We sell motion kits online to people who build and refit routers, mills and plasma tables, and our biggest axis needs its own closed-loop stepper motor. It's two-phase, 1.8 degrees a step, with a 1000-line encoder. It has to hold 8.5 N m, give 6 N m running slowly and reach 1000 rpm. Our drive gives 24 to 80 V and 6 A a phase continuously. Power goes to its screw terminals, the encoder to its nine-pin D socket. Plan on 20,000 a year at a middle price: careful buyers, but they do compare.

It must drop into existing NEMA 34 mounts: 86 mm square, four M6 cap screws put in from the motor's side on a 69.6 mm square, a 73 mm pilot 1.6 mm high. The shaft is 12.7 mm, stands out 32 mm and carries a 5 x 5 x 25 key. Belts pull 290 N sideways, 19 mm from the mounting face, and screws push or pull 225 N endwise. Behind the face we have 155 mm, and nothing may stand more than 20 mm above the body, cable exits included. Keep it under 4.5 kg. It works indoors at up to 40 °C, bolted to a metal plate; IP20 will do.

Parcels get dropped, often on the shaft end. Nothing inside may shift or come unplugged, because a motor that arrives dead costs us the sale and the freight. Leads get torn too, so our bench should be able to swap one without disturbing the rotor. The plant winds, machines, grinds, assembles boards and tests. Around it we have suppliers for forgings, castings in sand and metal moulds, sheet metal, stampings, extrusions, plastics, rubber, sintered parts, springs, cable and coatings.

---

**What the shaft end asks for**

The mount fixes the front: face, pilot, holes and shaft. Three loads size the rest.

- Torque: 8.5 N m through a 12.7 mm shaft with a 3 mm deep keyway. On the 9.7 mm circle that remains, 16 x 8500 / (π x 9.7³) = 47 MPa.
- Side load: 290 N, 31.5 mm ahead of the front bearing's middle, with 96.1 mm between bearings. The front one carries 290 x 127.6 / 96.1 = 385 N, the rear one 95 N.
- End load: 225 N either way, plus knocks in the parcel.

**Getting 8.5 N m into an 86 mm square**

| Choice | Taken | Alternative, and why it loses |
|---|---|---|
| Outer wall | The stator stack itself, between two end bells | A 3 mm tube round the stack cuts the yoke behind the slots from 4.4 to 1.4 mm |
| Rotor | Four toothed packs, two magnets | One magnet would feed 34 mm of teeth each way instead of 17, at half the flux density |
| End location | Rear bearing held both ways by shoulders and circlips | A spring alone gives 70 N against a 225 N pull |
| Cable exit | Forward, from a low hood | An upright gland needs room for a 7 mm cable to bend, which 20 mm does not give |

The stack is 165 sheets of 0.5 mm, or 82.5 mm, with eight poles of six teeth round a 50 mm bore. The rotor has 50 teeth, so two phases give 360 / 200 = 1.8 degrees. Poles stand 45 degrees apart, or 6.25 tooth pitches, which puts each a quarter pitch ahead of the last.

The four packs have 68 mm of teeth at 49.8 mm diameter. Holding 8.5 N m takes a shear of 8.5 / (2π x 0.0249² x 0.068) = 32 kPa at the air gap. That is high and needs a gap of only 0.1 mm. I estimate 8.6 N m warm, which leaves almost no reserve.

The shaft is stainless 303. It runs through both ring magnets, and a magnetic steel would short their flux. The spacer between the middle packs is aluminium.

**Turns against speed**

Each pole carries 25 turns of 1.0 mm wire, which is 6 / 0.785 = 7.6 A/mm². A coil uses 5.1 m, so a phase of four has about 0.45 ohm when cold, and both phases then lose 2 x 6² x 0.45 = 32 W, or 42 W at 95 °C. Inductance is about 6 mH. I estimate 1.2 N m at 1000 rpm on 48 V and 2 N m on 80 V. Fewer turns would run faster but lose holding torque, which matters more here.

**Keeping a 0.1 mm gap open**

Each bell has a turned spigot, 49.98 mm across, that enters the stator bore by 1.5 mm. The bearing pocket is cut in the same chucking, within a position of 0.025 mm. The front bell is then held by its finished pocket while pilot, face and holes are cut, so that the mount runs true to the shaft. Rotor teeth and stator bore are ground.

Four M3 tie screws clamp the body with 1500 N each. At a friction of 0.15 and a radius of 40 mm that resists 4 x 1500 x 0.15 x 0.04 = 36 N m.

**Knocks end on metal**

The rear 6202 locates the rotor. A push on the shaft goes through its shoulder and the bearing to the pocket's floor; a pull goes through two circlips. No glue is in the path. The front 6203 slides in its pocket under a wave spring, which takes up the scatter of the stack's length. With the spring's 70 N, a rated push puts 295 N on the rear bearing. The rotor stands 1.5 mm clear of the front hub and 2.5 mm of the rear one.

**Counting steps next to the fixed bearing**

A glass disc with 1000 lines turns in a fork-shaped reader. At a radius of 11.2 mm the lines are 2π x 11.2 / 1000 = 0.07 mm apart, which suits a stock 360-line-an-inch reader. Four counts a line give 20 to each full step. The board slides in from the side, so that the fork passes over the disc, and two dowels then fix its place. A line driver, not drawn yet, sends both channels as differential pairs.

**Two leads under a low hood**

Both leads end in keyed plugs inside: a latched four-way one on the ring board that links the coils, and a six-way one with a friction lock on the encoder board. They are laid into an open notch in the rear bell with plugs and rubber boots already on. The hood goes down over the boots and closes the notch. A cable tie on each boot takes the pull. The hood's top is 59.9 mm from the axis, 16.9 mm above the body.

**Pieces and how they are made**

| Pieces | Material | Process | What it asks of the shape |
|---|---|---|---|
| Bells | Aluminium A380 | Die casting, painting, machining | Draft; 0.5 mm stock on fits |
| Encoder cover | Aluminium A380 | Die casting, painting | Tapered holes, usable as cast |
| Stator and rotor sheets | Electrical steel M400-50A | Progressive die | Half-sheared pegs clinch each pack |
| Shaft | Stainless steel 303 | Turning, milling, grinding | Rotor parts all pass on from the rear |
| Slot liners | PET | Extrusion, sawing | Constant section |
| Insulators, hood | PA6-GF30, V0 grade for insulators | Injection moulding | Draft, one parting face |
| Coils | Enamelled copper | Wound in place | Open slot mouths |
| Boards | FR4 | Etched, assembled | Surface-mounted headers |
| Disc hub | Aluminium 6061-T6 | Turning, drilling | Bore and disc seat in one chucking |
| Middle spacer | Aluminium 5052-H32 | Stamping | Flat ring |
| Gasket; labels | Foam; PET | Die cutting | Flat outline |
| Boots | Rubber NBR | Compression moulding | Mould split along the axis |

Bearings, circlips, spring, shim, magnets, terminal pins, dowels, connectors, cable ties, screws, key, code disc, reader and the moulded D plug with its cable are bought.

**Assembly and the repair bench**

1. Line the stator pack, fit insulators and terminal pins, wind, solder and varnish, then solder on the ring board.
2. Press the packs on the shaft, with magnets and spacer cemented between them. Grind and wash the teeth while the magnets are dead, then magnetise and fit the front bearing.
3. Fix the rear bearing in its bell and press in the rotor, with a sleeve behind the inner ring. Fit the shaft circlip.
4. Lower the stator on a guided slide, since the magnets pull sideways. Add spring, shim, front bell and tie screws.
5. Fit disc, encoder board, leads, hood, gasket, cover and key.

To change a lead, the bench removes the cover and hood, six screws in all. The rotor stays where it is.

**Check against the brief**

| Target | Verdict |
|---|---|
| NEMA 34 face, shaft and key | Sizes as asked (pilot 73 x 1.6, shaft 12.7 x 32 mm), tolerances of both still to be set; 10 mm cap-screw heads clear the body by 0.3 mm, but washers do not fit |
| 8.5 N m holding, 6 N m slow | To be tested; estimated 8.6 N m holding; if short, the stack must grow |
| 1.8 degrees, 1000 lines | Met, 200 steps and 1000 lines a turn |
| 1000 rpm | To be tested; little torque is left there, and 24 V is still to be worked out |
| 24 to 80 V, 6 A a phase | Plug contacts are rated 8.5 A, usually at 30 K rise, so 6 A adds 30 x (6 / 8.5)² = 15 K; by a 95 °C winding that can pass 105 °C and needs a hotter-rated plug; heating to be tested |
| Drive's terminals and D socket | Male DE-9 fits, pin order to be asked of the buyer; tinned power ends loosen under screws and must get ferrules |
| 290 N sideways | Shoulder's 29 MPa bending, doubled for its notch, and 47 MPa torsion make √(58² + 3 x 47²) = 100 MPa, against about 240 in fatigue; front bearing 385 N of 9.5 kN; air gap to be tested |
| 225 N endwise | Carried on metal both ways, 295 N of the 1.9 kN a 6202 takes endwise; a pull above the spring's 70 N can shift the shaft by about 0.2 mm, the play of two circlips in their grooves, until a spring above 225 N is fitted |
| 155 mm behind the face | Met, 137 mm |
| 20 mm above the body | Met, 16.9 mm |
| Under 4.5 kg | About 3.8 kg estimated; to be weighed |
| 40 °C, on a metal plate | To be tested; estimated 90 to 95 °C winding |
| IP20 | Met, 0.5 mm gap at the shaft against 12.5 mm; shaft unsealed |
| Parcel drops | To be tested; packing, not designed yet, must keep knocks under 1900 / (3.8 x 9.81) = 51 g for the rear bearing |
| Lead swap | Met, six screws |
| Middle price at 20,000 a year | Not costed; needs quotes |

The air gap is the main risk. With every tolerance against it, plus magnetic pull and side load, I estimate that the rotor moves 0.093 mm of the 0.1 mm. That stays open: tighter fits, or a wider gap with a longer stack, for which 18 mm are free, must give more room before release, and drop tests must check for rubbing. In free air the winding would reach about 110 °C, above the power plug's 105 °C, so the metal plate is a condition of use. Fine metal dust can pass the 0.5 mm ring gap round the shaft; only the bearing's shields stand behind it, so the front bearing must change to a sealed one.

design.py (build123d, millimetres) builds the pieces and their assembly, and ends with product, the parts list, where each made piece names the folder of its shop programs. Part 1 of 2:

FILE: design.py
"""NEMA 34 closed-loop hybrid stepper motor: two phases, 1.8 degrees a step, 8.5 N m, 1000-line encoder.

Pieces are drawn with the motor's axis along z, the flange face at z = 0, the shaft toward +z and the cable outlet toward +y.
"""

import functools
import math

from build123d import *


# Body section, shared by the stack, both bells and the cover
FRAME = 86
LAND = 59
LAND_R = 3.5
RELIEF_R = 5
TIE_AT = (24.4, 38.5)  # one tie screw; the others follow every 90 degrees
TIE_HOLE = 3.4
OUTER_DRAFT = 1.3
INNER_DRAFT = 2.5
STOCK = 0.5  # left on cast faces that are machined

# Stations along the axis
STACK_FRONT = -17.5
BODY_REAR = -118
COVER_REAR = -137
SHEET = 0.5
STATOR_SHEETS = 165
STACK = STATOR_SHEETS * SHEET  # the die gauges the strip and parts each pack within half a sheet of its length
STACK_REAR = STACK_FRONT - STACK
STACK_MID = STACK_FRONT - STACK / 2

# NEMA 34 mounting face
FLANGE_T = 10
FLANGE_R = 5
MOUNT_SQUARE = 69.6
MOUNT_HOLE = 6.5
MOUNT_SINK = 7.3
PILOT_D = 73
PILOT_H = 1.6
PILOT_EDGE = 0.3
DISH_D = 55
DISH_FLOOR_D = 52
DISH_FLOOR = 0
DISH_R = 1.5
SHAFT_HOLE = 18
NOTCH_W = 9
NOTCH_DEPTH = 4.3

# Stator lamination
GROOVE_SPAN = 33
GROOVE_W = 3
GROOVE_DEPTH = 0.4
BORE = 50
POLES = 8
POLE_W = 8
POLE_TEETH = 6
SHOE_BACK = 27.6  # from the axis
SLOT_BOTTOM = 38.6  # from the axis
SLOT_MOUTH = 2.6
SLOT_R = 1.1
STATOR_GAP_W = 1.9  # between two teeth
STATOR_GAP_DEPTH = 1
INTERLOCK = (4, 3, 0.25)  # length, width and height of the half-sheared pegs that lock each sheet to the next; they lie along the flux
STATOR_LOCKS = (38, POLES, 0)  # radius, count and first angle; at the root of each pole

# Rotor
TEETH = 50
TOOTH_PITCH = 360 / TEETH
AIR_GAP = 0.1  # between ground teeth; the play of spigots, pockets and bearings takes 0.075 of it at worst
ROTOR_D = BORE - 2 * AIR_GAP
ROTOR_GAP_W = 1.9
ROTOR_GAP_DEPTH = 1.4
TAB_W = 2.97  # clocks each sheet within 0.1 degree
TAB_H = 1.2
ROTOR_HOLES = (5, 16, 7.5)  # count, radius and diameter; they bring the inertia to 2.7 kg cm2
ROTOR_HOLE_TURN = 18  # off the tab, so that a pin of the press's nest admits a pack one way up only
ROTOR_LEAD = 0.3  # leads the rotor into the stator
SEGMENT_SHEETS = 34
SEGMENT = SEGMENT_SHEETS * SHEET
MAGNET_D = 48
MAGNET_BORE = 20.3
MAGNET_T = 3
MID_SPACER_D = 30
MID_SPACER_T = 1.5
SPACER_BORE = 20.3
ROTOR_FRONT = STACK_FRONT - 3  # 1.5 clear of the front hub and 2.5 of the rear one; the packs' scatter leaves 1.2 of each

# Bearings as bore, outside, width, and the outside of the inner ring.
# The rear one locates the rotor both ways, next to the encoder. The front one slides under the wave spring and takes up the stack's scatter.
FRONT_BEARING = (17, 40, 12, 24.4)  # 6203
REAR_BEARING = (15, 35, 11, 21.4)  # 6202
BALL_SHARE = 0.58  # of the bearing's section
SHIELD_STEP = 0.3
SHIELD_GAP = 0.15
BEARING_EDGE = 0.5
FRONT_POCKET = FRONT_BEARING[1] + 0.02  # G7
REAR_POCKET = REAR_BEARING[1] + 0.01  # H7
FRONT_POCKET_BAND = (-0.011, 0.014)  # under and over the size as drawn
REAR_POCKET_BAND = (-0.01, 0.015)
SPIGOT_POSITION = 0.025  # to the pocket, which is cut in the same chucking
SPIGOT_IN = 1.5  # how far each bell's hub enters the stator
FRONT_HUB_END = STACK_FRONT - SPIGOT_IN
REAR_HUB_END = STACK_REAR + SPIGOT_IN
BORE_GROOVE = (37, 1.6, 3)  # DIN 472 for a 35 bore: diameter, width, and the land before it
BORE_CLIP = (1.5, 3.4, 5.4, 2.5, 6.8)  # thickness, back, lug, plier hole, gap
SHAFT_GROOVE = (14.3, 1.1, 1.5)  # DIN 471 for a 15 shaft: diameter, width, and the land behind it
SHAFT_CLIP = (1, 2.2, 3.6, 1.7, 3.3)  # thickness, back, lug, plier hole, gap
COLLAR_D = 23.5
COLLAR_T = 2
FRONT_BEARING_Z = ROTOR_FRONT + COLLAR_T
REAR_BEARING_Z = REAR_HUB_END - BORE_GROOVE[2] - BORE_GROOVE[1] - REAR_BEARING[2]
WAVE_D = 39.6
WAVE_BORE = 33.2
WAVE_T = 0.5
WAVE_H = 1.9  # fitted; 3.55 free, which gives 70 N, and 50 to 90 N over the stack's scatter
SHIM = (28, 39.9, 0.5)  # DIN 988; keeps the wave spring off the aluminium
FRONT_POCKET_FLOOR = FRONT_BEARING_Z + FRONT_BEARING[2] + WAVE_H + SHIM[2]
REAR_POCKET_FLOOR = REAR_BEARING_Z

# Shaft: 1/2 inch output with a DIN 6885 keyway
SHAFT_D = 12.7
SHAFT_END = 32
SHOULDER_Z = -1
SHOULDER_R = 0.6
CHAMFER = 0.5
SEAT_TIGHT = 0.01  # upper limit of the bearing seats; ground to h5 below it, they are k5 within a micron
SEAT_LEAD = 0.3
SLIP = 0.03  # play of the disc hub
CORE_D = 20  # the bore of the rotor packs
CORE_TIGHT = 0.05  # of their ground seat
CORE_LEAD = (19.9, 4)  # diameter and length over which a pack slips on and finds its groove
CORE_END = REAR_BEARING_Z + REAR_BEARING[2]
NECK_D = 11  # ends in the shoulder for the disc hub
NECK_END = -127
TAIL_D = 8
TAIL_END = -133.5
TAIL_FLAT = (0.5, 5)  # depth and length
CENTRE_D = 2.7
CENTRE_ANGLE = 60
KEY = (5, 5, 25)
KEY_Z = 19
KEYWAY_W = 4.97  # 5 P9, which holds the key tight
KEYWAY_DEPTH = 3
TAB_GROOVE_W = 3
TAB_GROOVE_DEPTH = 1.4
TAB_FLARE = (0.5, 2)  # lead-in on each flank, and its length

# Inside of both bells
ROOM = 40.3  # from the axis to the octagon's sides
ROOM_R = 3
CAST_R = 1.2
ROOT_R = 0.5  # at the foot of rings, bosses and steps
HUB_D = 51
SPIGOT_D = BORE - 0.02
SPIGOT_BAND = (-0.01, 0.01)
SPIGOT_L = 1.8
SPIGOT_CLEAR = 60  # the tool's room round the spigot
FRONT_FLOOR = -5
REAR_FLOOR = -114.5
POCKET_SHOULDER = 4  # carries the outer ring alone
POCKET_RELIEF = 0.8
LIGHTENING_D = 5
TAIL_HOLE = 24  # admits the press's sleeve under the inner ring, and circlip pliers
HUB_CORES = (12, 21.6, 3.4, 11)  # count, radius, diameter and depth of the holes that lighten the rear hub

# Back of the rear bell, cover and gasket
COVER_PILOT = (74, 78, 2.2)  # inside, outside, height
COVER_WALL = 3.8
COVER_BACK = 2.5
COVER_BOSS_D = 9
COVER_HOLE = 4.5
COVER_STEP = 4.3
COVER_STEP_R = 6.4
COVER_EDGE_R = 0.8
BELL_EDGE_R = 0.6
GASKET_FRAME = 85.2
GASKET_T = 1.5  # closed-cell foam, squeezed by a third
GASKET_FITTED = 1
GASKET_BORE = 78.8
STOP_D = 6  # collars on which the cover screws clamp, metal to metal
STOP_PLAY = 0.1
COVER_RIM = BODY_REAR - GASKET_FITTED
TIE_L = 105  # tightened to 0.9 N m, or 1500 N each
TIE_THREAD = 25
COVER_SCREW_L = 20
COVER_THREAD_DEPTH = 8

# Insulation and winding
LINER_T = 0.5
LINER_EDGE = 9.4  # from the pole's middle
LINER_OVER = 0.6  # past each end of the stack, into the insulator's rebate
REBATE = 0.8
INSULATOR_PLAY = 0.1
PLATE_T = 1.8
PLATE_IN = 26.5
PLATE_OUT = 39.5
NOSE_R = 1
CHEEK_W = 18.5
CHEEK_H = 7.5
MOULD_DRAFT = 0.6
POST_W = 3.2
POST_DEPTH = 2.5  # into the slot
TERMINAL = (1.2, 12)  # diameter and length
TERMINAL_TIGHT = 0.01  # the pin holds by the knurl on its foot, which is not drawn
TERMINAL_DEPTH = 3.3  # in its post
TERMINAL_SIDE = 12.2  # from the pole's middle
WIRE = 1  # 7.6 A/mm2 at 6 A
ENAMELLED = 1.09  # the wire over its enamel
LAYER_TURNS = (7.5, 6.5, 5, 5.5)  # 25 turns with the lead, 5.1 m of wire; a phase of four coils has 0.5 ohm at its leads and about 6 mH at 1 kHz
LANE_PITCH = 1.17
LAYER_PITCH = 1.17
LEAD_LANE = 37.5  # from the axis
WIRE_LIFT = ENAMELLED / 2 + 0.01
WRAP_R = TERMINAL[0] / 2 + WIRE_LIFT
WRAP_PITCH = 1.3

# Boards
BOARD_T = 1.6
RING_BORE = 52.8
RING_Z = STACK_REAR - CHEEK_H
TERMINAL_HOLE = 1.5
POWER_PITCH = 3  # Molex Micro-Fit 3.0
POWER_HEADER = (15.7, 9.9, 4.4)  # 43650-0412
POWER_PLUG = (12.9, 14, 3.4)  # 43645-0400
POWER_DEPTH = 7
POWER_SLEEVE = 1.8  # the contacts take insulation to 1.85, so inside the hood each core is stripped and wears a thin 125 C sleeve
POWER_CRIMP = 4  # how far each core enters the plug, to its contact
POWER_LATCH = (4.6, 7)  # width, and height over the board
POWER_MOUTH = 38.5  # from the axis
BOSS_CIRCLE = 30  # radius
BOSS_ANGLE = 30
BOSS_D = 6.5
BOSS_H = 4
ENCODER_BOARD_D = 68
ENCODER_BOARD_TOP = 24
ENCODER_BOARD_SLOT = NECK_D + 2
SCREW_HOLE = 3.2
DOWEL = (3, 8)
DOWEL_TIGHT = 0.02
DOWEL_PROUD = 1.4  # of the board
DOWEL_SLOT = 3.6  # the second dowel's hole is long toward the first
LOCATING_PLAY = 0.05  # of dowels and reader pegs in the board; the reader stands within 0.12 of its place
BOARD_FACE = BODY_REAR - BOSS_H - BOARD_T

# Encoder
DISC = (13.05, 25.4, 0.6)  # bore, outside, thickness
DISC_HUB_D = 13
DISC_HUB_FLANGE = (15.5, 1.5)
DISC_Z = NECK_END - DISC_HUB_FLANGE[1] - DISC[2]
DISC_HUB_EDGE = 0.3
DISC_HUB_END = -133.7
SET_SCREW = (2.5, 3)  # thread and length
SET_SCREW_Z = -131.4
READER = (10.8, 12.6, 8.8)
READER_NOSE = 8.5  # from the axis
READER_SLOT = (5, 1.8)  # depth and width
READER_PIN_X = 17.5
READER_PIN_HOLE = 0.8
READER_PEG = (1.5, 1.4, 9)  # diameter, length, span
TRACK_R = 11.2  # of the disc's lines
PIN_PITCH = 2  # JST PH
SOCKET = (15.9, 6, 5.5)  # JST S6B-PH-SM4-TB
SOCKET_PLUG = (13.8, 6.8, 4.4)  # JST PHR-6
SOCKET_DEPTH = 4.8
SOCKET_MOUTH = ENCODER_BOARD_TOP - 1

# Cable outlet
OUTLET_X = 6.3  # each cable from the middle
OUTLET_H = 9.7  # cable above the seat
HOOD_SEAT = 42.3  # from the axis
HOOD = (29, 20, 17.6)  # wide, long, high
HOOD_Z = BODY_REAR + HOOD[1] / 2
HOOD_WALL = 1.7
HOOD_R = 3
HOOD_DRAFT = 1
HOOD_PLAY = 0.2
APRON_H = 6
APRON_R = 0.6
HOOD_SEAT_W = 46
EAR_X = 18.8
EAR_W = 8
EAR_T = 2.5
EAR_R = 0.8  # at the ear's root
EAR_THREAD_DEPTH = 8
NOTCH_SPAN = 26.4  # of the cable notch
NOTCH_FLOOR = 28  # from the axis
BOOT_BORE = 6.2
BOOT_NECK = 9
BOOT_FLANGE = 11
BOOT_RIBS = 2
BOOT_RIB_PITCH = 2.8
BOOT_RIB_W = 1.6
BOOT_ROOT = 8.4
BOOT_SLEEVE = 4.8  # inside the hood
BOOT_SQUEEZE = 0.2  # of its foot on the stack
CABLE_TIE = (8.2, 2.5, 1)  # bundle, width and thickness of the strap
CABLE_TIE_HEAD = (5, 3.6, 4.7)
CABLE_TIE_AT = 5.1  # behind the hood's front
CABLE_TIE_TURN = 20  # brings the head into the notch
HOOD_FRONT = HOOD_Z + HOOD[1] / 2

POWER_CABLE = 7
POWER_CORE = 2.2  # its copper is 0.75 mm2
POWER_COLOURS = ["#e8404f", "#1c62b7", "#16a578", "#2a2c30"]  # A+, A-, B+, B-, as they lie in the plug
POWER_ROUTE = [(-53.5, -8, 92), (-22, -4.5, 91), (-4, 1, 90.5), (6, 12, 97.5), (7, 22, 107.5), (-3, 26.5, 115), (-21, 19.5, 112.5), (-32, 6, 108),
               (-44.5, -6, 110.5), (-62.5, -6.5, 113), (-88.5, 7.5, 112), (-106, 24, 108.5), (-102, 40, 105.5), (-84.5, 46, 105.5), (-29.5, 5.5, 98),
               (-4.5, 5.5, 101.5), (10, 9, 106), (24, 5, 107), (29.5, -8.5, 102), (17, -21, 96.5), (-20, -7, 98), (-35, -13, 101), (-48.5, -24, 106)]
STRIPPED_ROUTES = [[(-47.5, -24.5, 107), (-68.5, -30, 115), (-90.5, -31.5, 124.5)], [(-48.5, -22.5, 105), (-71.5, -27, 111.5), (-93, -29.5, 121.5)],
                   [(-49.5, -23, 107), (-70.5, -27.5, 113.5), (-91.5, -33, 123)], [(-48, -25, 105), (-66, -32, 112.5), (-90.5, -34.5, 121)]]
TINNED = (1.1, 5)  # diameter and length
ENCODER_CABLE = 6.5
ENCODER_CORE = 1.1  # 0.14 mm2
ENCODER_COLOURS = ["black", "red", "yellow", "green", "blue", "white"]  # 0 V, +5 V, A+, A-, B+, B-, on pins 1 to 6
ENCODER_ROUTE = [(-61.5, 4.5, 93), (-27, 1.5, 90.5), (-9.5, 9, 90.5), (-3.5, 22.5, 97.5), (-12, 30, 107.5), (-26, 25.5, 112.5), (-36.5, 11.5, 108), (-45, -1.5, 101),
                 (-60.5, -10.5, 99.5)]
CORE_DROP = -114.9  # the station at which these cores go down behind the power plug
CORE_PASS = 34  # from the axis, where they pass under the hood's apron
CORE_PITCH = 1.2
CORE_BEND = 4
TWIST_TIE = 1.3
TWIST_TIE_ROUTE = [(-33.5, 8, 113), (-28.5, 2.5, 111), (-16.5, -11, 99), (-18, -9.5, 90.5), (-22, -5, 86.8), (-29, 3.5, 86.8), (-34, 9, 94), (-40, 15.5, 108), (-37.5, 12.5, 112.5)]

# Labels as length, height and the station of the middle
LABEL_T = 0.1
LABEL_R = 1.5
DATA_LABEL = (32, 51, -71.8)
WARNING_LABEL = (15.5, 25.5, -25.4)

# Moulded DE-9 plug
PLUG = (29.5, 32, 10)  # long, wide, thick at the wings
PLUG_WING_L = 22
PLUG_TAPER = (1.5, 1.2)  # of the wings' width and thickness
PLUG_CROWN = (14, 20, 15)  # wide on top, wide at the foot, thick
PLUG_PANEL = (9.3, 9.5, 11)  # station, length, width
PLUG_GRIP = ((17, 3.6), (18.5, 5), (27, 3.4))  # station and half width of its corners
PLUG_CROWN_EDGE = 0.8
PLUG_GRIP_RIBS = 9
PLUG_NECK = (11.5, 4.3)
PLUG_RIB = (10.6, 1.9, 3.2)  # diameter, width, pitch
PLUG_TAIL = (8.2, 14.2)
D_SHELL = (17.8, 9.2, 6)  # IEC 60807-3 shell size E
D_SHELL_WALL = 0.4
D_PIN_PITCH = (2.77, 2.84)
THUMB_SPAN = 25
THUMB_SHANK = 2.8
THUMB_REACH = 3  # past the face when pushed in
THUMB_KNOB = (7.2, 20)
THUMB_FLUTES = 12
THUMB_BACK = 2.8
PLUG_AT = (-128.7, -31.2, 104.8)
PLUG_LEAN = (64, 4, 20)

PAN_HEADS = {3: (5.6, 2.4), 4: (8, 3.1)}
CENTRED_UP = (Align.CENTER, Align.CENTER, Align.MIN)
CENTRED_DOWN = (Align.CENTER, Align.CENTER, Align.MAX)


def lean(height, draft):
    """How far a wall with this draft moves over its height."""
    return abs(height) * math.tan(math.radians(draft))


def polar(radius, angle):
    return radius * math.cos(math.radians(angle)), radius * math.sin(math.radians(angle))


def turned(point, angle):
    return polar(math.hypot(*point[:2]), math.degrees(math.atan2(point[1], point[0])) + angle)


TIES = [turned(TIE_AT, 90 * k) for k in range(4)]
LIGHTENINGS = [(x, -y) for x, y in TIES]
BOSSES = [polar(BOSS_CIRCLE, BOSS_ANGLE + 120 * k) for k in range(3)]
DOWELS = [polar(BOSS_CIRCLE, angle) for angle in (-BOSS_ANGLE, 180 + BOSS_ANGLE)]
BOARD_HOLES = [(-x, y) for x, y in BOSSES]  # both boards face the rear
POWER_WAYS = [POWER_PITCH * (k - 1.5) for k in range(4)]
READER_PEGS = [(TRACK_R, side * READER_PEG[2] / 2) for side in (-1, 1)]
READER_PINS = [(READER_PIN_X, PIN_PITCH * (k - 1.5)) for k in range(4)]
POLE_ANGLES = [360 / POLES * k for k in range(POLES)]
POSTS = [(LEAD_LANE - WRAP_R, side * TERMINAL_SIDE) for side in (-1, 1)]  # beside the pole on +x; seen from the rear, its coil's start and finish
TERMINALS = [turned(post, angle) for angle in POLE_ANGLES for post in POSTS]
ROTOR_LIGHTENINGS = [polar(ROTOR_HOLES[1], 90 + ROTOR_HOLE_TURN + 360 / ROTOR_HOLES[0] * k) for k in range(ROTOR_HOLES[0])]
ROTOR_LOCKS = (ROTOR_HOLES[1], ROTOR_HOLES[0], 90 + ROTOR_HOLE_TURN + 180 / ROTOR_HOLES[0])  # between the holes


# Sketches and features that several pieces share

def body_section(frame=FRAME):
    """The cross-shaped section, with corners relieved for the mounting bolts. A smaller frame gives its parallel curve."""
    inset = (FRAME - frame) / 2
    with BuildSketch() as section:
        Rectangle(frame, LAND - 2 * inset)
        Rectangle(LAND - 2 * inset, frame)
        fillet(section.vertices().sort_by_distance((0, 0, 0))[:4], RELIEF_R + inset)
        fillet([v for v in section.vertices() if max(abs(v.X), abs(v.Y)) > frame / 2 - 0.01], max(LAND_R - inset, 2))
    return section.sketch


def octagon(apothem, radius=0):
    with BuildSketch() as shape:
        RegularPolygon(apothem, POLES, major_radius=False, rotation=180 / POLES)
        if radius:
            fillet(shape.vertices(), radius)
    return shape.sketch


def rounded(width, height, radius):
    with BuildSketch() as shape:
        RectangleRounded(width, height, radius)
    return shape.sketch


def slots(inset, radius):
    """The eight winding slots, drawn in from the iron by inset."""
    with BuildSketch() as shape:
        add(octagon(SLOT_BOTTOM - inset))
        add(octagon(SHOE_BACK + inset), mode=Mode.SUBTRACT)
        with PolarLocations(SHOE_BACK, POLES):
            Rectangle(SHOE_BACK, POLE_W + 2 * inset, mode=Mode.SUBTRACT)
        if radius:
            fillet(shape.vertices(), radius)
    return shape.sketch


def slot_mouths(width):
    """The openings between the pole shoes, through which the winding needle passes."""
    with BuildSketch() as shape:
        with PolarLocations(SHOE_BACK, POLES, 180 / POLES):
            Rectangle(POLE_W + 2, width)
    return shape.sketch


def drafted(outline, z, length, draft):
    """The outline at z, extruded by the signed length, and narrowing by the draft."""
    with BuildPart() as prism:
        extrude(outline, amount=abs(length), taper=draft)
        if length < 0:
            mirror(about=Plane.XY, mode=Mode.REPLACE)
    return Pos(0, 0, z) * prism.part


def spun(profile):
    """A solid of revolution from (diameter, z) points."""
    with BuildPart() as solid:
        with BuildSketch(Plane.XZ):
            Polygon([(d / 2, z) for d, z in profile], align=None)
        revolve(axis=Axis.Z)
    return solid.part


def ring(bore, outside, height, edge=0):
    with BuildPart() as part:
        with BuildSketch():
            Circle(outside / 2)
            Circle(bore / 2, mode=Mode.SUBTRACT)
        extrude(amount=height)
        if edge:
            chamfer(part.edges().filter_by(GeomType.CIRCLE), edge)
    return part.part


def taper_pin(d, z, length, draft=INNER_DRAFT):
    """A cone that is d across at z and narrows over the signed length."""
    return spun([(0, z), (d, z), (d - 2 * lean(length, draft), z + length), (0, z + length)])


def tapped(d, pitch, depth):
    """A blind tapped hole down from z = 0, with the tap drill's run-out and point."""
    drill, bottom = d - pitch, -depth - 2 * pitch
    return spun([(0, 0), (d, 0), (d, -depth), (drill, -depth), (drill, bottom), (0, bottom - lean(drill / 2, 20))])


def bell_room(joint, floor):
    """The octagonal room for the end turns, round the bearing hub."""
    way = math.copysign(1, floor - joint)
    mouth, hub_end = joint - way * STOCK, joint - way * SPIGOT_IN
    with BuildPart() as room:
        add(drafted(octagon(ROOM, ROOM_R), mouth, floor - mouth, INNER_DRAFT))
        add(taper_pin(HUB_D, hub_end, floor - hub_end, -INNER_DRAFT), mode=Mode.SUBTRACT)
        fillet(room.faces().sort_by(Axis.Z)[-1 if way > 0 else 0].edges(), CAST_R)
    return room.part


def pocket_core(d, hub_end, floor, hole, through):
    """The cored bearing pocket and shaft hole, with stock for boring."""
    way = math.copysign(1, floor - hub_end)
    mouth, stop, hole = d - 2 * STOCK, floor - way * STOCK, hole - 2 * STOCK
    foot, relief, bottom = mouth - 2 * lean(stop - hub_end, INNER_DRAFT), d - 2 * POCKET_SHOULDER, floor + way * POCKET_RELIEF
    return spun([(0, hub_end), (mouth, hub_end), (foot, stop - way * CAST_R), (foot - 2 * CAST_R, stop), (relief, stop), (relief - 2 * CAST_R, bottom),
                 (hole, bottom), (hole - 2 * lean(through - bottom, 4), through), (0, through)])


def pocket_cut(d, hub_end, floor, hole, through):
    """The bearing pocket as bored, with a lead-in, and the shaft hole."""
    lead_in = hub_end + math.copysign(CHAMFER, floor - hub_end)
    return spun([(0, hub_end), (d + 2 * CHAMFER, hub_end), (d, lead_in), (d, floor), (hole, floor), (hole, through), (0, through)])


def spigot_cut(joint, way):
    """What the lathe takes from a bell's joint face and spigot; way points into the bell."""
    end, root = joint - way * SPIGOT_IN, joint + way * (SPIGOT_L - SPIGOT_IN)
    return spun([(0, end), (SPIGOT_D - 2 * CHAMFER, end), (SPIGOT_D, end + way * CHAMFER), (SPIGOT_D, root), (SPIGOT_CLEAR, root),
                 (SPIGOT_CLEAR, joint), (2 * FRAME, joint), (2 * FRAME, end - way), (0, end - way)])


# Front bell: die-cast, painted, then turned on both sides, which leaves the mounting face bright

@functools.cache
def front_bell_cores():
    """What the moving die half forms inside the front bell."""
    with BuildPart() as cores:
        add(bell_room(STACK_FRONT, FRONT_FLOOR))
        add(pocket_core(FRONT_POCKET, FRONT_HUB_END, FRONT_POCKET_FLOOR, SHAFT_HOLE, DISH_FLOOR))
        with Locations(*LIGHTENINGS):
            add(taper_pin(LIGHTENING_D, STACK_FRONT - STOCK, FRONT_FLOOR - STACK_FRONT + STOCK, 3))
    return cores.part


@functools.cache
def front_bell_casting():
    with BuildSketch() as notch:
        with Locations((TIE_AT[0], TIE_AT[1] + NOTCH_W / 2)):
            SlotOverall(2 * NOTCH_W, NOTCH_W, rotation=90)
    with BuildPart() as casting:
        add(drafted(rounded(FRAME, FRAME, FLANGE_R), -FLANGE_T, FLANGE_T + STOCK, OUTER_DRAFT))
        add(drafted(body_section(), -FLANGE_T, STACK_FRONT - STOCK + FLANGE_T, OUTER_DRAFT))
        add(taper_pin(PILOT_D + 2 * STOCK, STOCK, PILOT_H - STOCK, 5))
        add(taper_pin(HUB_D, FRONT_HUB_END, SPIGOT_L, -INNER_DRAFT))
        add(spun([(0, DISH_FLOOR), (DISH_FLOOR_D, DISH_FLOOR), (DISH_D, PILOT_H), (0, PILOT_H)]), mode=Mode.SUBTRACT)
        fillet([edge for edge in casting.edges(Select.LAST).filter_by(GeomType.CIRCLE) if edge.radius < DISH_D / 2 + 0.01], DISH_R)
        add(front_bell_cores(), mode=Mode.SUBTRACT)
        with PolarLocations(0, 4):
            add(drafted(notch.sketch, STOCK, -NOTCH_DEPTH - STOCK, INNER_DRAFT), mode=Mode.SUBTRACT)
        with GridLocations(MOUNT_SQUARE, MOUNT_SQUARE, 2, 2):
            add(taper_pin(MOUNT_HOLE - STOCK, STOCK, -FLANGE_T - STOCK, 3), mode=Mode.SUBTRACT)
    return casting.part


def make_front_bell():
    with BuildPart() as bell:
        add(front_bell_casting())
        add(spigot_cut(STACK_FRONT, 1), mode=Mode.SUBTRACT)
        add(pocket_cut(FRONT_POCKET, FRONT_HUB_END, FRONT_POCKET_FLOOR, SHAFT_HOLE, DISH_FLOOR), mode=Mode.SUBTRACT)
        add(taper_pin(SHAFT_HOLE + 2 * CHAMFER, DISH_FLOOR, -2 * CHAMFER, 45), mode=Mode.SUBTRACT)
        add(spun([(PILOT_D, 0), (2 * FRAME, 0), (2 * FRAME, PILOT_H), (PILOT_D - 2 * PILOT_EDGE, PILOT_H), (PILOT_D, PILOT_H - PILOT_EDGE)]), mode=Mode.SUBTRACT)
        with GridLocations(MOUNT_SQUARE, MOUNT_SQUARE, 2, 2):
            CounterSinkHole(MOUNT_HOLE / 2, MOUNT_SINK / 2, 2 * FLANGE_T, 90)
        with Locations(*TIES):
            Hole(TIE_HOLE / 2)
    return bell.part


# Rear bell: die-cast, painted, turned, then milled and tapped

@functools.cache
def rear_bell_cores():
    """What the moving die half forms inside the rear bell."""
    mouth = STACK_REAR + STOCK
    count, radius, core_d, core_depth = HUB_CORES
    with BuildPart() as cores:
        add(bell_room(STACK_REAR, REAR_FLOOR))
        add(pocket_core(REAR_POCKET, REAR_HUB_END, REAR_POCKET_FLOOR, TAIL_HOLE, BODY_REAR))
        with Locations(*LIGHTENINGS):
            add(taper_pin(LIGHTENING_D, mouth, REAR_FLOOR - mouth, 3))
        with PolarLocations(radius, count):
            add(taper_pin(core_d, REAR_HUB_END, -core_depth, 3))
    return cores.part


def cable_notch():
    """Open to the top, the stack and the encoder, so that both leads are laid in with their plugs on."""
    mouth = STACK_REAR + STOCK
    with BuildSketch() as outline:
        with Locations((0, NOTCH_FLOOR)):
            RectangleRounded(NOTCH_SPAN, NOTCH_SPAN, ROOM_R, align=(Align.CENTER, Align.MIN))
    return drafted(outline.sketch, mouth, BODY_REAR - COVER_PILOT[2] - mouth, INNER_DRAFT)


@functools.cache
def rear_bell_casting():
    inside, outside, height = COVER_PILOT
    slope = 2 * lean(height, 5)
    with BuildPart() as casting:
        add(drafted(body_section(), STACK_REAR + STOCK, BODY_REAR - STACK_REAR - STOCK, OUTER_DRAFT))
        fillet(casting.faces().sort_by(Axis.Z)[0].edges(), BELL_EDGE_R)
        add(taper_pin(HUB_D, REAR_HUB_END, -SPIGOT_L, -INNER_DRAFT))
        add(spun([(inside, BODY_REAR), (outside, BODY_REAR), (outside - slope, BODY_REAR - height), (inside + slope, BODY_REAR - height)]))
        with Locations(*BOSSES, *DOWELS):
            add(taper_pin(BOSS_D, BODY_REAR, -BOSS_H - STOCK))
        with Locations(*TIES):
            add(taper_pin(STOP_D, BODY_REAR, -GASKET_FITTED))
        fillet([edge for edge in casting.edges().filter_by_position(Axis.Z, BODY_REAR - 0.01, BODY_REAR + 0.01) if edge.is_closed], ROOT_R)
        add(rear_bell_cores(), mode=Mode.SUBTRACT)
        add(cable_notch(), mode=Mode.SUBTRACT)
    return casting.part


def make_rear_bell():
    boss_top = BODY_REAR - BOSS_H
    with BuildPart() as bell:
        add(rear_bell_casting())
        add(spigot_cut(STACK_REAR, -1), mode=Mode.SUBTRACT)
        add(pocket_cut(REAR_POCKET, REAR_HUB_END, REAR_POCKET_FLOOR, TAIL_HOLE, BODY_REAR), mode=Mode.SUBTRACT)
        with Locations((0, 0, CORE_END)):
            Cylinder(BORE_GROOVE[0] / 2, BORE_GROOVE[1], align=CENTRED_UP, mode=Mode.SUBTRACT)
        with Locations((0, 0, boss_top)):
            Box(FRAME, FRAME, 1, align=CENTRED_DOWN, mode=Mode.SUBTRACT)
        with Locations(*BOSSES):
            Hole(1.5, -COVER_REAR)
        with Locations(*[Location((x, y, boss_top), (180, 0, 0)) for x, y in DOWELS]):
            CounterSinkHole((DOWEL[0] - DOWEL_TIGHT) / 2, DOWEL[0] / 2 + SEAT_LEAD, STACK_REAR - boss_top, 90)
        # Each corner hole takes an M3 tie screw from the front and an M4 cover screw from the rear.
        with Locations(*[(x, y, STACK_REAR) for x, y in TIES]):
            Hole(1.5, STACK_REAR - BODY_REAR)
        with Locations(*[Location((x, y, COVER_RIM), (180, 0, 0)) for x, y in TIES]):
            add(tapped(4, 0.7, COVER_THREAD_DEPTH), mode=Mode.SUBTRACT)
        with Locations((0, HOOD_SEAT + 1, HOOD_Z)):
            Box(HOOD_SEAT_W, 2, 2 * HOOD[1], mode=Mode.SUBTRACT)
        with Locations(*[Location((side * EAR_X, HOOD_SEAT, HOOD_Z), (-90, 0, 0)) for side in (-1, 1)]):
            Hole(1.5, EAR_THREAD_DEPTH)
    return bell.part


# Encoder cover: die-cast and painted, with no machining

def corner_step(grow):
    """One of the four corners that are set down for the cover screws."""
    with BuildSketch() as corner:
        with Locations((TIE_AT[0] + COVER_STEP_R, TIE_AT[1] + COVER_STEP_R)):
            RectangleRounded(4 * COVER_STEP_R + 2 * grow, 4 * COVER_STEP_R + 2 * grow, COVER_STEP_R + grow)
    return corner.sketch


@functools.cache
def cover_cores():
    """What the moving die half forms inside the cover."""
    floor = COVER_REAR + COVER_BACK
    with BuildPart() as cores:
        add(drafted(body_section(FRAME - 2 * COVER_WALL), COVER_RIM, floor - COVER_RIM, INNER_DRAFT))
        fillet(cores.faces().sort_by(Axis.Z)[0].edges(), 1)
        with PolarLocations(0, 4):
            add(drafted(corner_step(COVER_BACK), floor, COVER_STEP, 5), mode=Mode.SUBTRACT)
        with Locations(*TIES):
            add(taper_pin(COVER_BOSS_D, COVER_RIM, floor - COVER_RIM, -INNER_DRAFT), mode=Mode.SUBTRACT)
        fillet([edge for edge in cores.edges() if edge.center().Z < COVER_RIM - 1 and not edge.is_interior], ROOT_R)
    return cores.part


@functools.cache
def cover_skin():
    """What the fixed die half forms: the outside, the corner steps and the screw holes."""
    with BuildPart() as step:
        add(drafted(corner_step(0), COVER_REAR, COVER_STEP, INNER_DRAFT))
        fillet(step.faces().sort_by(Axis.Z)[-1].edges(), ROOT_R)
    with BuildPart() as skin:
        add(drafted(body_section(), COVER_RIM, COVER_REAR - COVER_RIM, OUTER_DRAFT))
        fillet(skin.faces().sort_by(Axis.Z)[0].edges(), COVER_EDGE_R)
        with PolarLocations(0, 4):
            add(step.part, mode=Mode.SUBTRACT)
        with Locations(*TIES):
            add(taper_pin(COVER_HOLE, COVER_RIM, COVER_REAR - COVER_RIM, -1.5), mode=Mode.SUBTRACT)
    return skin.part


def make_encoder_cover():
    with BuildPart() as cover:
        add(cover_skin())
        add(cover_cores(), mode=Mode.SUBTRACT)
    return cover.part


def make_cover_gasket():
    """It seals inside the four screws, and is notched round their collars."""
    with BuildPart() as gasket:
        with BuildSketch():
            add(body_section(GASKET_FRAME))
            Circle(GASKET_BORE / 2, mode=Mode.SUBTRACT)
            with PolarLocations(0, 4):
                add(corner_step(STOP_D / 2 + STOP_PLAY - COVER_STEP_R), mode=Mode.SUBTRACT)
        extrude(amount=GASKET_T)
    return gasket.part


# Stator

def stator_outline():
    groove_r = GROOVE_W ** 2 / (8 * GROOVE_DEPTH) + GROOVE_DEPTH / 2
    with BuildSketch() as outline:
        add(body_section())
        with PolarLocations(FRAME / 2 + groove_r - GROOVE_DEPTH, 4), GridLocations(0, GROOVE_SPAN, 1, 2):
            Circle(groove_r, mode=Mode.SUBTRACT)
    return outline.sketch


def stator_bore(d=BORE):
    """The bore with the gaps between the teeth, which have the rotor's pitch."""
    spread = (POLE_TEETH - 2) * TOOTH_PITCH
    with BuildSketch() as bore:
        Circle(d / 2)
        with PolarLocations(0, POLES), PolarLocations(BORE / 2, POLE_TEETH - 1, -spread / 2, spread, endpoint=True):
            SlotOverall(2 * STATOR_GAP_DEPTH, STATOR_GAP_W)
    return bore.sketch


def interlocked(outline, locks, end):
    """One sheet of a pack. The die pierces the first sheet of each pack, and clinches the pegs of each further one into the sheet before."""
    length, width, height = INTERLOCK
    with BuildPart() as sheet:
        extrude(outline, amount=SHEET)
        with PolarLocations(*locks):
            Box(length, width, SHEET if end else height, align=CENTRED_UP, mode=Mode.SUBTRACT)
            if not end:
                with Locations((0, 0, SHEET)):
                    Box(length, width, height, align=CENTRED_UP)
    return sheet.part


def stator_section():
    with BuildSketch() as section:
        add(stator_outline())
        add(slots(0, SLOT_R), mode=Mode.SUBTRACT)
        add(slot_mouths(SLOT_MOUTH), mode=Mode.SUBTRACT)
        add(stator_bore(), mode=Mode.SUBTRACT)
        with Locations(*TIES):
            Circle(TIE_HOLE / 2, mode=Mode.SUBTRACT)
    return section.sketch


def make_stator_lamination():
    return interlocked(stator_section(), STATOR_LOCKS, end=False)


def make_stator_end_sheet():
    return interlocked(stator_section(), STATOR_LOCKS, end=True)


def liner_corners():
    """The liner's back, from one pole shoe round the slot to the next."""
    half = [(SHOE_BACK, LINER_EDGE), (SHOE_BACK, POLE_W / 2), (SLOT_BOTTOM, POLE_W / 2)]
    return [*half, (SLOT_BOTTOM, lean(SLOT_BOTTOM, 180 / POLES)), *(turned((u, -v), 360 / POLES) for u, v in reversed(half))]


def make_slot_liner():
    with BuildPart() as liner:
        with BuildSketch():
            with BuildLine():
                FilletPolyline(liner_corners(), radius=SLOT_R)
                offset(amount=LINER_T, side=Side.LEFT)
            make_face()
        extrude(amount=STACK + 2 * LINER_OVER, dir=(0, 0, 1))
    return liner.part


def posts(reach):
    """The terminal posts in the outer corners of the slots, each joined to the rim as far as reach."""
    with BuildSketch() as shape:
        with PolarLocations(0, POLES), Locations(*POSTS):
            Circle(POST_W / 2)
            Rectangle(reach - POSTS[0][0], POST_W, align=(Align.MIN, Align.CENTER))
    return shape.sketch


def insulator_rebate():
    """Takes the ends of the liners."""
    with BuildPart() as rebate:
        extrude(slots(-INSULATOR_PLAY, 0) - posts(SLOT_BOTTOM - LINER_T - INSULATOR_PLAY), amount=REBATE, dir=(0, 0, 1))
    return rebate.part


@functools.cache
def make_insulator():
    """Covers one end of the stack. Its windows are flush with the liners, whose ends it laps, so that the wire lies on them all along the pole.

    Cheeks and rim hold the end turns and carry the ring board. The posts enter the slots and locate it; at the rear they take the terminal pins.
    """
    cheek_out, rim_in, rise = SHOE_BACK + LINER_T, SLOT_BOTTOM - LINER_T, CHEEK_H - PLATE_T
    with BuildSketch() as cheek:
        with Locations(((PLATE_IN + cheek_out) / 2, 0)):
            Rectangle(cheek_out - PLATE_IN, CHEEK_W)
    with BuildPart() as insulator:
        extrude(octagon(PLATE_OUT), amount=PLATE_T)
        add(drafted(octagon(PLATE_OUT), PLATE_T, rise, MOULD_DRAFT))
        add(drafted(octagon(rim_in + lean(rise, MOULD_DRAFT)), CHEEK_H, -rise, MOULD_DRAFT), mode=Mode.SUBTRACT)
        for opening in (octagon(PLATE_IN), slots(LINER_T, 0), slot_mouths(SLOT_MOUTH + 0.4)):
            extrude(opening, amount=PLATE_T, dir=(0, 0, 1), mode=Mode.SUBTRACT)
        with PolarLocations(0, POLES):
            add(drafted(cheek.sketch, PLATE_T, rise, MOULD_DRAFT))
        noses = insulator.edges().filter_by_position(Axis.Z, PLATE_T - 0.01, PLATE_T + 0.01)
        fillet([edge for edge in noses if abs(edge.length - (rim_in - cheek_out)) < 0.01], NOSE_R)
        extrude(posts(rim_in), amount=PLATE_T)
        add(insulator_rebate(), mode=Mode.SUBTRACT)
        add(drafted(posts(rim_in - INSULATOR_PLAY), 0, -POST_DEPTH, 5))
        with Locations(*[(x, y, PLATE_T) for x, y in TERMINALS]):
            CounterSinkHole((TERMINAL[0] - TERMINAL_TIGHT) / 2, TERMINAL[0] / 2 + 0.2, TERMINAL_DEPTH, 90)
    return insulator.part


def make_terminal_pin():
    d, length = TERMINAL
    with BuildPart() as pin:
        Cylinder(d / 2, length, align=CENTRED_UP)
        chamfer(pin.edges().filter_by(GeomType.CIRCLE), d / 4)
    return pin.part


def winding():
    """The coil round the pole on +x: the start, heading and bending side of its wire, and a (feed, turn, radius, rise) for each quarter bend.

    The wire is wrapped round the start pin, runs in and out along the pole in four layers, and is wrapped round the finish pin.
    The bend that climbs to a new layer is flat, the feed before it is one layer longer, and the bend after it rises for both.
    """
    def wrap(feed, turn, rise):
        return [(feed, turn, WRAP_R, rise / 4)] + 3 * [(0, 0, WRAP_R, rise / 4)]

    half_w, nose = POLE_W / 2 + LINER_T, NOSE_R + WIRE_LIFT
    across, along = 2 * (half_w - NOSE_R), STACK + 2 * (PLATE_T - NOSE_R)
    lead = TERMINAL_SIDE - half_w - WIRE_LIFT - nose
    turns = []
    for layer, count in enumerate(LAYER_TURNS):
        radius, step = nose + layer * LAYER_PITCH, (-1) ** (layer + 1) * LANE_PITCH / 4
        if layer:
            turns += [(along + LAYER_PITCH, 0, radius - LAYER_PITCH, 0), (across, 0, radius, 2 * step)]
        else:
            turns += [(along, 180, radius, step), (across, 0, radius, step)]
        turns += [(across if k % 2 else along, 0, radius, step) for k in range(2, round(4 * count))]
    moves = [*wrap(0, 0, -WRAP_PITCH), (lead, -90, nose, 0), *turns, (along, 180, nose, sum(move[-1] for move in turns)), *wrap(lead + nose - radius, 90, WRAP_PITCH)]
    return Vector(LEAD_LANE, TERMINAL_SIDE, -along / 2 - nose - WRAP_PITCH), Vector(0, -1, 0), Vector(-1, 0, 0), moves


def make_coil():
    at, heading, toward, moves = winding()
    with BuildPart() as coil:
        with BuildSketch(Plane(at, z_dir=heading)):
            Circle(ENAMELLED / 2)
        with BuildLine():
            for feed, turn, radius, rise in moves:
                if feed:
                    at = Line(at, at + heading * feed) @ 1
                toward = toward.rotate(Axis((0, 0, 0), heading), turn)
                arc = [(angle / 90, *polar(radius, angle)) for angle in range(0, 91, 15)]
                bend = [at + heading * ahead + toward * (radius - aside) + heading.cross(toward) * rise * share for share, aside, ahead in arc]
                Spline(bend, tangents=(heading, toward))
                at, heading, toward = bend[-1], toward, -heading
        sweep()
    return coil.part


def make_ring_board():
    with BuildPart() as board:
        with BuildSketch():
            add(octagon(PLATE_OUT, ROOM_R))
            Circle(RING_BORE / 2, mode=Mode.SUBTRACT)
            with Locations(*TERMINALS):
                Circle(TERMINAL_HOLE / 2, mode=Mode.SUBTRACT)
        extrude(amount=BOARD_T)
    return board.part


def make_power_header():
    """Side-entry header on surface pads, so that nothing stands out toward the coils; its mouth is at y = 0 and faces +y."""
    width, depth, height = POWER_HEADER
    with BuildPart() as header:
        Box(width, depth, height, align=(Align.CENTER, Align.MAX, Align.MIN))
        with Locations((0, 0, height / 2)):
            Box(POWER_PLUG[0] + 0.1, 2 * POWER_DEPTH, POWER_PLUG[2] + 0.1, mode=Mode.SUBTRACT)
        with BuildSketch(Plane.YZ):
            Polygon((-3, height), (-0.5, height), (-3, height + 0.7), align=None)
        extrude(amount=POWER_LATCH[0] / 4, both=True)
    return header.part


def make_power_plug():
    """Keyed crimp housing, where it sits in the header; its latch hooks behind the header's ramp."""
    width, length, height = POWER_PLUG
    latch_w, latch_top = POWER_LATCH
    end, roof = length - POWER_DEPTH, POWER_HEADER[2]
    with BuildPart() as plug:
        with Locations((0, -POWER_DEPTH, roof / 2)):
            Box(width, length, height, align=(Align.CENTER, Align.MIN, Align.CENTER))
        with BuildSketch(Plane.YZ):
            Polygon((-4.6, roof + 1.2), (-3.6, roof + 0.2), (-3.1, roof + 0.2), (-3.1, roof + 0.9), (1, roof + 0.9), (1, roof / 2), (2, roof / 2), (2, roof + 0.9),
                    (end - 1, latch_top - 1), (end - 1, latch_top), (2, roof + 1.9), (-4.6, roof + 1.9), align=None)
        extrude(amount=latch_w / 2, both=True)
        with Locations(Location((0, end, roof / 2), (-90, 0, 0))), GridLocations(POWER_PITCH, 0, 4, 1):
            Box(POWER_CORE + 0.2, POWER_CORE + 0.2, POWER_CRIMP, align=CENTRED_DOWN, mode=Mode.SUBTRACT)
    return plug.part


# Rotor

def shaft_profile():
    """(diameter, z) from the output end to the encoder end."""
    front, rear, core, tail = FRONT_BEARING[0] + SEAT_TIGHT, REAR_BEARING[0] + SEAT_TIGHT, CORE_D + CORE_TIGHT, TAIL_D - SLIP
    lead_d, lead_l = CORE_LEAD
    seat_end = REAR_BEARING_Z - SHAFT_GROOVE[1] - SHAFT_GROOVE[2]
    return [(SHAFT_D - 2 * CHAMFER, SHAFT_END), (SHAFT_D, SHAFT_END - CHAMFER), (SHAFT_D, SHOULDER_Z),
            (front - 2 * SEAT_LEAD, SHOULDER_Z), (front, SHOULDER_Z - SEAT_LEAD), (front, FRONT_BEARING_Z), (COLLAR_D, FRONT_BEARING_Z),
            (COLLAR_D, ROTOR_FRONT), (core, ROTOR_FRONT), (core, CORE_END + lead_l + 1), (lead_d, CORE_END + lead_l),
            (lead_d, CORE_END + SEAT_LEAD), (lead_d - 2 * SEAT_LEAD, CORE_END),
            (rear, CORE_END), (rear, seat_end + SEAT_LEAD), (rear - 2 * SEAT_LEAD, seat_end), (NECK_D, seat_end), (NECK_D, NECK_END),
            (tail, NECK_END), (tail, TAIL_END + CHAMFER), (tail - 2 * CHAMFER, TAIL_END)]


def make_shaft():
    centre_depth = CENTRE_D / 2 / lean(1, CENTRE_ANGLE / 2)
    keyway_end, groove_end = KEY_Z - KEY[2] / 2, ROTOR_FRONT + TAB_GROOVE_W / 2
    groove_floor, (flare, flare_l) = CORE_D / 2 - TAB_GROOVE_DEPTH, TAB_FLARE
    with BuildPart() as shaft:
        add(spun([(0, SHAFT_END - centre_depth), (CENTRE_D, SHAFT_END), *shaft_profile(), (CENTRE_D, TAIL_END), (0, TAIL_END + centre_depth)]))
        fillet(shaft.edges().filter_by_position(Axis.Z, SHOULDER_Z - 0.01, SHOULDER_Z + 0.01).filter_by(GeomType.CIRCLE).sort_by(SortBy.RADIUS)[0], SHOULDER_R)
        with Locations((0, 0, REAR_BEARING_Z - SHAFT_GROOVE[1])):
            add(ring(SHAFT_GROOVE[0], CORE_D, SHAFT_GROOVE[1]), mode=Mode.SUBTRACT)
        for floor, width, start, end in ((SHAFT_D / 2 - KEYWAY_DEPTH, KEYWAY_W, keyway_end, SHAFT_END + KEY[0]),
                                         (groove_floor, TAB_GROOVE_W, CORE_END - TAB_GROOVE_W / 2, groove_end)):
            with BuildSketch(Plane.XZ.offset(-floor)):
                with Locations((0, (start + end) / 2)):
                    SlotOverall(end - start, width, rotation=90)
            extrude(amount=-COLLAR_D / 2, mode=Mode.SUBTRACT)
        with BuildSketch(Plane.XZ.offset(-groove_floor)):
            with Locations((0, CORE_END)):
                Trapezoid(TAB_GROOVE_W + 2 * flare, flare_l, math.degrees(math.atan2(flare_l, flare)), align=(Align.CENTER, Align.MIN))
        extrude(amount=-COLLAR_D / 2, mode=Mode.SUBTRACT)
        with Locations((0, TAIL_D / 2 - TAIL_FLAT[0], TAIL_END)):
            Box(TAIL_D, TAIL_D, TAIL_FLAT[1], align=(Align.CENTER, Align.MIN, Align.MIN), mode=Mode.SUBTRACT)
    return shaft.part


def rotor_gaps():
    """The gaps lie a quarter pitch off the tab, so that a segment that is turned over stands half a pitch on."""
    with BuildSketch() as gaps:
        with PolarLocations(ROTOR_D / 2, TEETH, 90 + TOOTH_PITCH / 4):
            SlotOverall(2 * ROTOR_GAP_DEPTH, ROTOR_GAP_W)
    return gaps.sketch


def rotor_bore():
    with BuildSketch() as bore:
        Circle(CORE_D / 2)
        with Locations((0, CORE_D / 2)):
            RectangleRounded(TAB_W, 2 * TAB_H, 0.4, mode=Mode.SUBTRACT)
    return bore.sketch


def rotor_section():
    with BuildSketch() as section:
        Circle(ROTOR_D / 2)
        add(rotor_gaps(), mode=Mode.SUBTRACT)
        add(rotor_bore(), mode=Mode.SUBTRACT)
        with Locations(*ROTOR_LIGHTENINGS):
            Circle(ROTOR_HOLES[2] / 2, mode=Mode.SUBTRACT)
    return section.sketch


def make_rotor_lamination():
    return interlocked(rotor_section(), ROTOR_LOCKS, end=False)


def rotor_lead_in():
    """(diameter, z) of the end sheet's ground teeth."""
    return [(ROTOR_D, 0), (ROTOR_D, SHEET - ROTOR_LEAD), (ROTOR_D - 2 * ROTOR_LEAD, SHEET)]


def make_rotor_end_sheet():
    with BuildPart() as sheet:
        add(interlocked(rotor_section(), ROTOR_LOCKS, end=True))
        add(spun([*rotor_lead_in()[1:], (BORE, SHEET), (BORE, SHEET - ROTOR_LEAD)]), mode=Mode.SUBTRACT)
    return sheet.part


def make_magnet():
    return ring(MAGNET_BORE, MAGNET_D, MAGNET_T, 0.2)

def make_middle_spacer():
    return ring(SPACER_BORE, MID_SPACER_D, MID_SPACER_T)


def ball_track(bearing):
    """The ring that the balls sweep."""
    bore, outside, width, _ = bearing
    return Pos(0, 0, width / 2) * Torus((bore + outside) / 4, BALL_SHARE * (outside - bore) / 4, mode=Mode.PRIVATE)


def make_inner_ring(bearing):
    bore, _, width, land = bearing
    with BuildPart() as inner:
        add(ring(bore, land, width, BEARING_EDGE))
        add(ball_track(bearing), mode=Mode.SUBTRACT)
    return inner.part


def make_outer_ring(bearing):
    """The outer ring with the balls and the two shields."""
    bore, outside, width, land = bearing
    with BuildPart() as outer:
        add(ring(bore + outside - land, outside, width, BEARING_EDGE))
        with Locations((0, 0, SHIELD_STEP)):
            add(ring(land + 2 * SHIELD_GAP, outside - 2, width - 2 * SHIELD_STEP))
        add(ball_track(bearing))
    return outer.part


def make_wave_spring():
    def crest_line(d):
        wave = (WAVE_H - WAVE_T) / 2
        return Edge.make_spline([(*polar(d / 2, a), wave + wave * math.cos(math.radians(3 * a))) for a in range(0, 360, 10)], periodic=True)

    with BuildPart() as spring:
        extrude(Face.make_surface_from_curves(crest_line(WAVE_BORE), crest_line(WAVE_D)), amount=WAVE_T, dir=(0, 0, 1))
    return spring.part


def make_shim():
    return ring(*SHIM)


def make_bore_circlip():
    """DIN 472, sprung into its groove, with its gap at -y. The ring thins toward its lugs."""
    seat, (thick, back, lug, hole, gap) = BORE_GROOVE[0] / 2, BORE_CLIP
    eye, across = seat - lug + hole, gap / 2 + hole
    with BuildPart() as clip:
        with BuildSketch():
            Circle(seat)
            with Locations((0, -back / 5)):
                Circle(seat - 0.8 * back, mode=Mode.SUBTRACT)
            with Locations((0, -math.sqrt(eye ** 2 - across ** 2))), GridLocations(2 * across, 0, 2, 1):
                Circle(hole)
                Circle(hole / 2, mode=Mode.SUBTRACT)
            Rectangle(gap + 0.2, 2 * seat, align=(Align.CENTER, Align.MAX), mode=Mode.SUBTRACT)
        extrude(amount=thick)
    return clip.part


def make_shaft_circlip():
    """DIN 471, sprung into its groove, with its gap at -y. The ring thins toward its lugs."""
    seat, (thick, back, lug, hole, gap) = SHAFT_GROOVE[0] / 2, SHAFT_CLIP
    eye, across = seat + lug - hole, gap / 2 + hole
    with BuildPart() as clip:
        with BuildSketch():
            with Locations((0, back / 5)):
                Circle(seat + 0.8 * back)
            Circle(seat, mode=Mode.SUBTRACT)
            with Locations((0, -math.sqrt(eye ** 2 - across ** 2))), GridLocations(2 * across, 0, 2, 1):
                Circle(hole)
                Circle(hole / 2, mode=Mode.SUBTRACT)
            Rectangle(gap + 0.2, 2 * (seat + lug), align=(Align.CENTER, Align.MAX), mode=Mode.SUBTRACT)
        extrude(amount=thick)
    return clip.part


def make_key():
    width, height, length = KEY
    with BuildPart() as key:
        with BuildSketch():
            SlotOverall(length, width)
        extrude(amount=height)
        chamfer(key.faces().sort_by(Axis.Z)[0].edges() + key.faces().sort_by(Axis.Z)[-1].edges(), 0.3)
    return key.part


# Encoder

def make_disc_hub():
    flange_d, flange_t = DISC_HUB_FLANGE
    seat, edge = DISC_Z + DISC[2], DISC_HUB_EDGE
    with BuildPart() as hub:
        add(spun([(TAIL_D + 2 * edge, seat + flange_t), (flange_d, seat + flange_t), (flange_d, seat), (DISC_HUB_D, seat), (DISC_HUB_D, DISC_HUB_END + edge),
                  (DISC_HUB_D - 2 * edge, DISC_HUB_END), (TAIL_D, DISC_HUB_END), (TAIL_D, seat + flange_t - edge)]))
        with BuildSketch(Plane.XZ):
            with Locations((0, SET_SCREW_Z)):
                Circle(SET_SCREW[0] / 2)
        extrude(amount=-DISC_HUB_D, mode=Mode.SUBTRACT)
    return hub.part


def make_code_disc():
    return ring(*DISC)


def make_encoder_board():
    """Its slot lets it slide in from the side, so that the reader's fork passes over the disc; two dowels then centre it on the rear bell."""
    with BuildPart() as board:
        with BuildSketch():
            Circle(ENCODER_BOARD_D / 2)
            with Locations((0, ENCODER_BOARD_TOP)):
                Rectangle(ENCODER_BOARD_D, ENCODER_BOARD_D, align=(Align.CENTER, Align.MIN), mode=Mode.SUBTRACT)
            with Locations((-ENCODER_BOARD_D / 2, 0)):
                SlotCenterToCenter(ENCODER_BOARD_D, ENCODER_BOARD_SLOT, mode=Mode.SUBTRACT)
            for places, d in ((BOARD_HOLES, SCREW_HOLE), (READER_PINS, READER_PIN_HOLE), (READER_PEGS, READER_PEG[0] + LOCATING_PLAY),
                              (DOWELS[:1], DOWEL[0] + LOCATING_PLAY)):
                with Locations(*places):
                    Circle(d / 2, mode=Mode.SUBTRACT)
            with Locations(DOWELS[1]):
                SlotOverall(DOWEL_SLOT, DOWEL[0] + LOCATING_PLAY, mode=Mode.SUBTRACT)
        extrude(amount=BOARD_T)
    return board.part


def make_reader():
    """Fork with the LED in one arm and the detectors in the other; it stands on the encoder board's top face, with a peg to each side of its optics."""
    length, width, height = READER
    with BuildPart() as reader:
        with Locations((READER_NOSE + length / 2, 0, 0)):
            Box(length, width, height, align=CENTRED_UP)
        chamfer(reader.edges().filter_by(Axis.Z).group_by(Axis.X)[0], 2)
        with Locations((READER_NOSE, 0, BOARD_FACE - DISC_Z - DISC[2] / 2)):
            Box(2 * READER_SLOT[0], 2 * width, READER_SLOT[1], mode=Mode.SUBTRACT)
        with Locations(*READER_PINS):
            Cylinder(0.25, BOARD_T + 1, align=CENTRED_DOWN)
        with Locations(*READER_PEGS):
            Cylinder(READER_PEG[0] / 2, READER_PEG[1], align=CENTRED_DOWN)
        chamfer(reader.edges().filter_by_position(Axis.Z, -READER_PEG[1] - 0.01, -READER_PEG[1] + 0.01).filter_by(GeomType.CIRCLE), SEAT_LEAD)
    return reader.part


def make_socket():
    """Side-entry header; its mouth is at y = 0 and faces +y."""
    width, depth, height = SOCKET
    with BuildPart() as socket:
        Box(width, depth, height, align=(Align.CENTER, Align.MAX, Align.MIN))
        with Locations((0, 0, height / 2)):
            Box(SOCKET_PLUG[0] + 0.1, 2 * SOCKET_DEPTH, SOCKET_PLUG[2] + 0.1, mode=Mode.SUBTRACT)
        with Locations((0, 0, height)):
            Box(2 * PIN_PITCH + 0.2, 2 * SOCKET_DEPTH, 2, mode=Mode.SUBTRACT)
    return socket.part


def make_socket_plug():
    """Crimp housing with its polarising rib, where it sits in the header."""
    width, length, height = SOCKET_PLUG
    with BuildPart() as plug:
        with Locations((0, -SOCKET_DEPTH, SOCKET[2] / 2)):
            Box(width, length, height, align=(Align.CENTER, Align.MIN, Align.CENTER))
            Box(2 * PIN_PITCH, length, SOCKET[2] / 2, align=(Align.CENTER, Align.MIN, Align.MIN))
        with Locations(Location((0, length - SOCKET_DEPTH, SOCKET[2] / 2), (-90, 0, 0))), GridLocations(PIN_PITCH, 0, 6, 1):
            Box(1.4, 2, 3, align=CENTRED_DOWN, mode=Mode.SUBTRACT)
    return plug.part


# Cable outlet: the hood stands on z = 0, with the cables leaving toward -y

def hood_shell(inset):
    width, length, height = HOOD
    with BuildPart() as shell:
        add(drafted(rounded(width - 2 * inset, length - 2 * inset, HOOD_R - inset), 0, height - inset, HOOD_DRAFT))
        fillet(shell.faces().sort_by(Axis.Z)[-1].edges(), HOOD_R - inset - 0.5)
    return shell.part


def boot_arch(depth):
    """The section of a boot's neck and foot, which reaches depth below the cable."""
    r = BOOT_NECK / 2
    with BuildSketch() as arch:
        Circle(r)
        Polygon((-r, 0), (-r - lean(depth, 3), -depth), (r + lean(depth, 3), -depth), (r, 0), align=None)
    return arch.sketch


@functools.cache
def hood_room():
    """What the core forms: the inside, the two arches in the front wall, and the relief where that wall stands over the stack."""
    relief = FRAME / 2 - HOOD_SEAT + HOOD_PLAY / 2
    with BuildPart() as room:
        with BuildSketch(Plane.XZ.offset(HOOD[1] / 4)):
            with Locations((0, OUTLET_H)), GridLocations(2 * OUTLET_X, 0, 2, 1):
                add(boot_arch(OUTLET_H))
        extrude(amount=HOOD[1] / 2)
        with Locations((0, HOOD_Z - STACK_REAR + HOOD_PLAY, 0)):
            Box(2 * HOOD[0], HOOD[1], relief, align=(Align.CENTER, Align.MAX, Align.MIN))
        add(hood_shell(0), mode=Mode.INTERSECT)
        add(hood_shell(HOOD_WALL))
    return room.part


@functools.cache
def make_cable_hood():
    """Goes down over the boots once both leads are plugged in. Its apron closes the rear bell's notch, locates it, and backs the gasket."""
    apron_w = NOTCH_SPAN - 2 * lean(STACK_REAR + STOCK - BODY_REAR, INNER_DRAFT) - 2 * HOOD_PLAY
    with BuildPart() as apron:
        add(drafted(rounded(apron_w, HOOD_WALL, APRON_R + 0.2), 0, -APRON_H, HOOD_DRAFT))
        fillet(apron.faces().sort_by(Axis.Z)[0].edges(), APRON_R)
    with BuildPart() as hood:
        with BuildSketch():
            SlotCenterToCenter(2 * EAR_X, EAR_W)
            with GridLocations(2 * EAR_X, 0, 2, 1):
                Circle(TIE_HOLE / 2, mode=Mode.SUBTRACT)
        extrude(amount=EAR_T)
        add(hood_shell(0))
        fillet(hood.edges().filter_by_position(Axis.Z, EAR_T - 0.01, EAR_T + 0.01).sort_by_distance((0, 0, EAR_T))[:2], EAR_R)
        add(hood_room(), mode=Mode.SUBTRACT)
        with Locations((0, (HOOD[1] - HOOD_WALL) / 2, 0)):
            add(apron.part)
    return hood.part
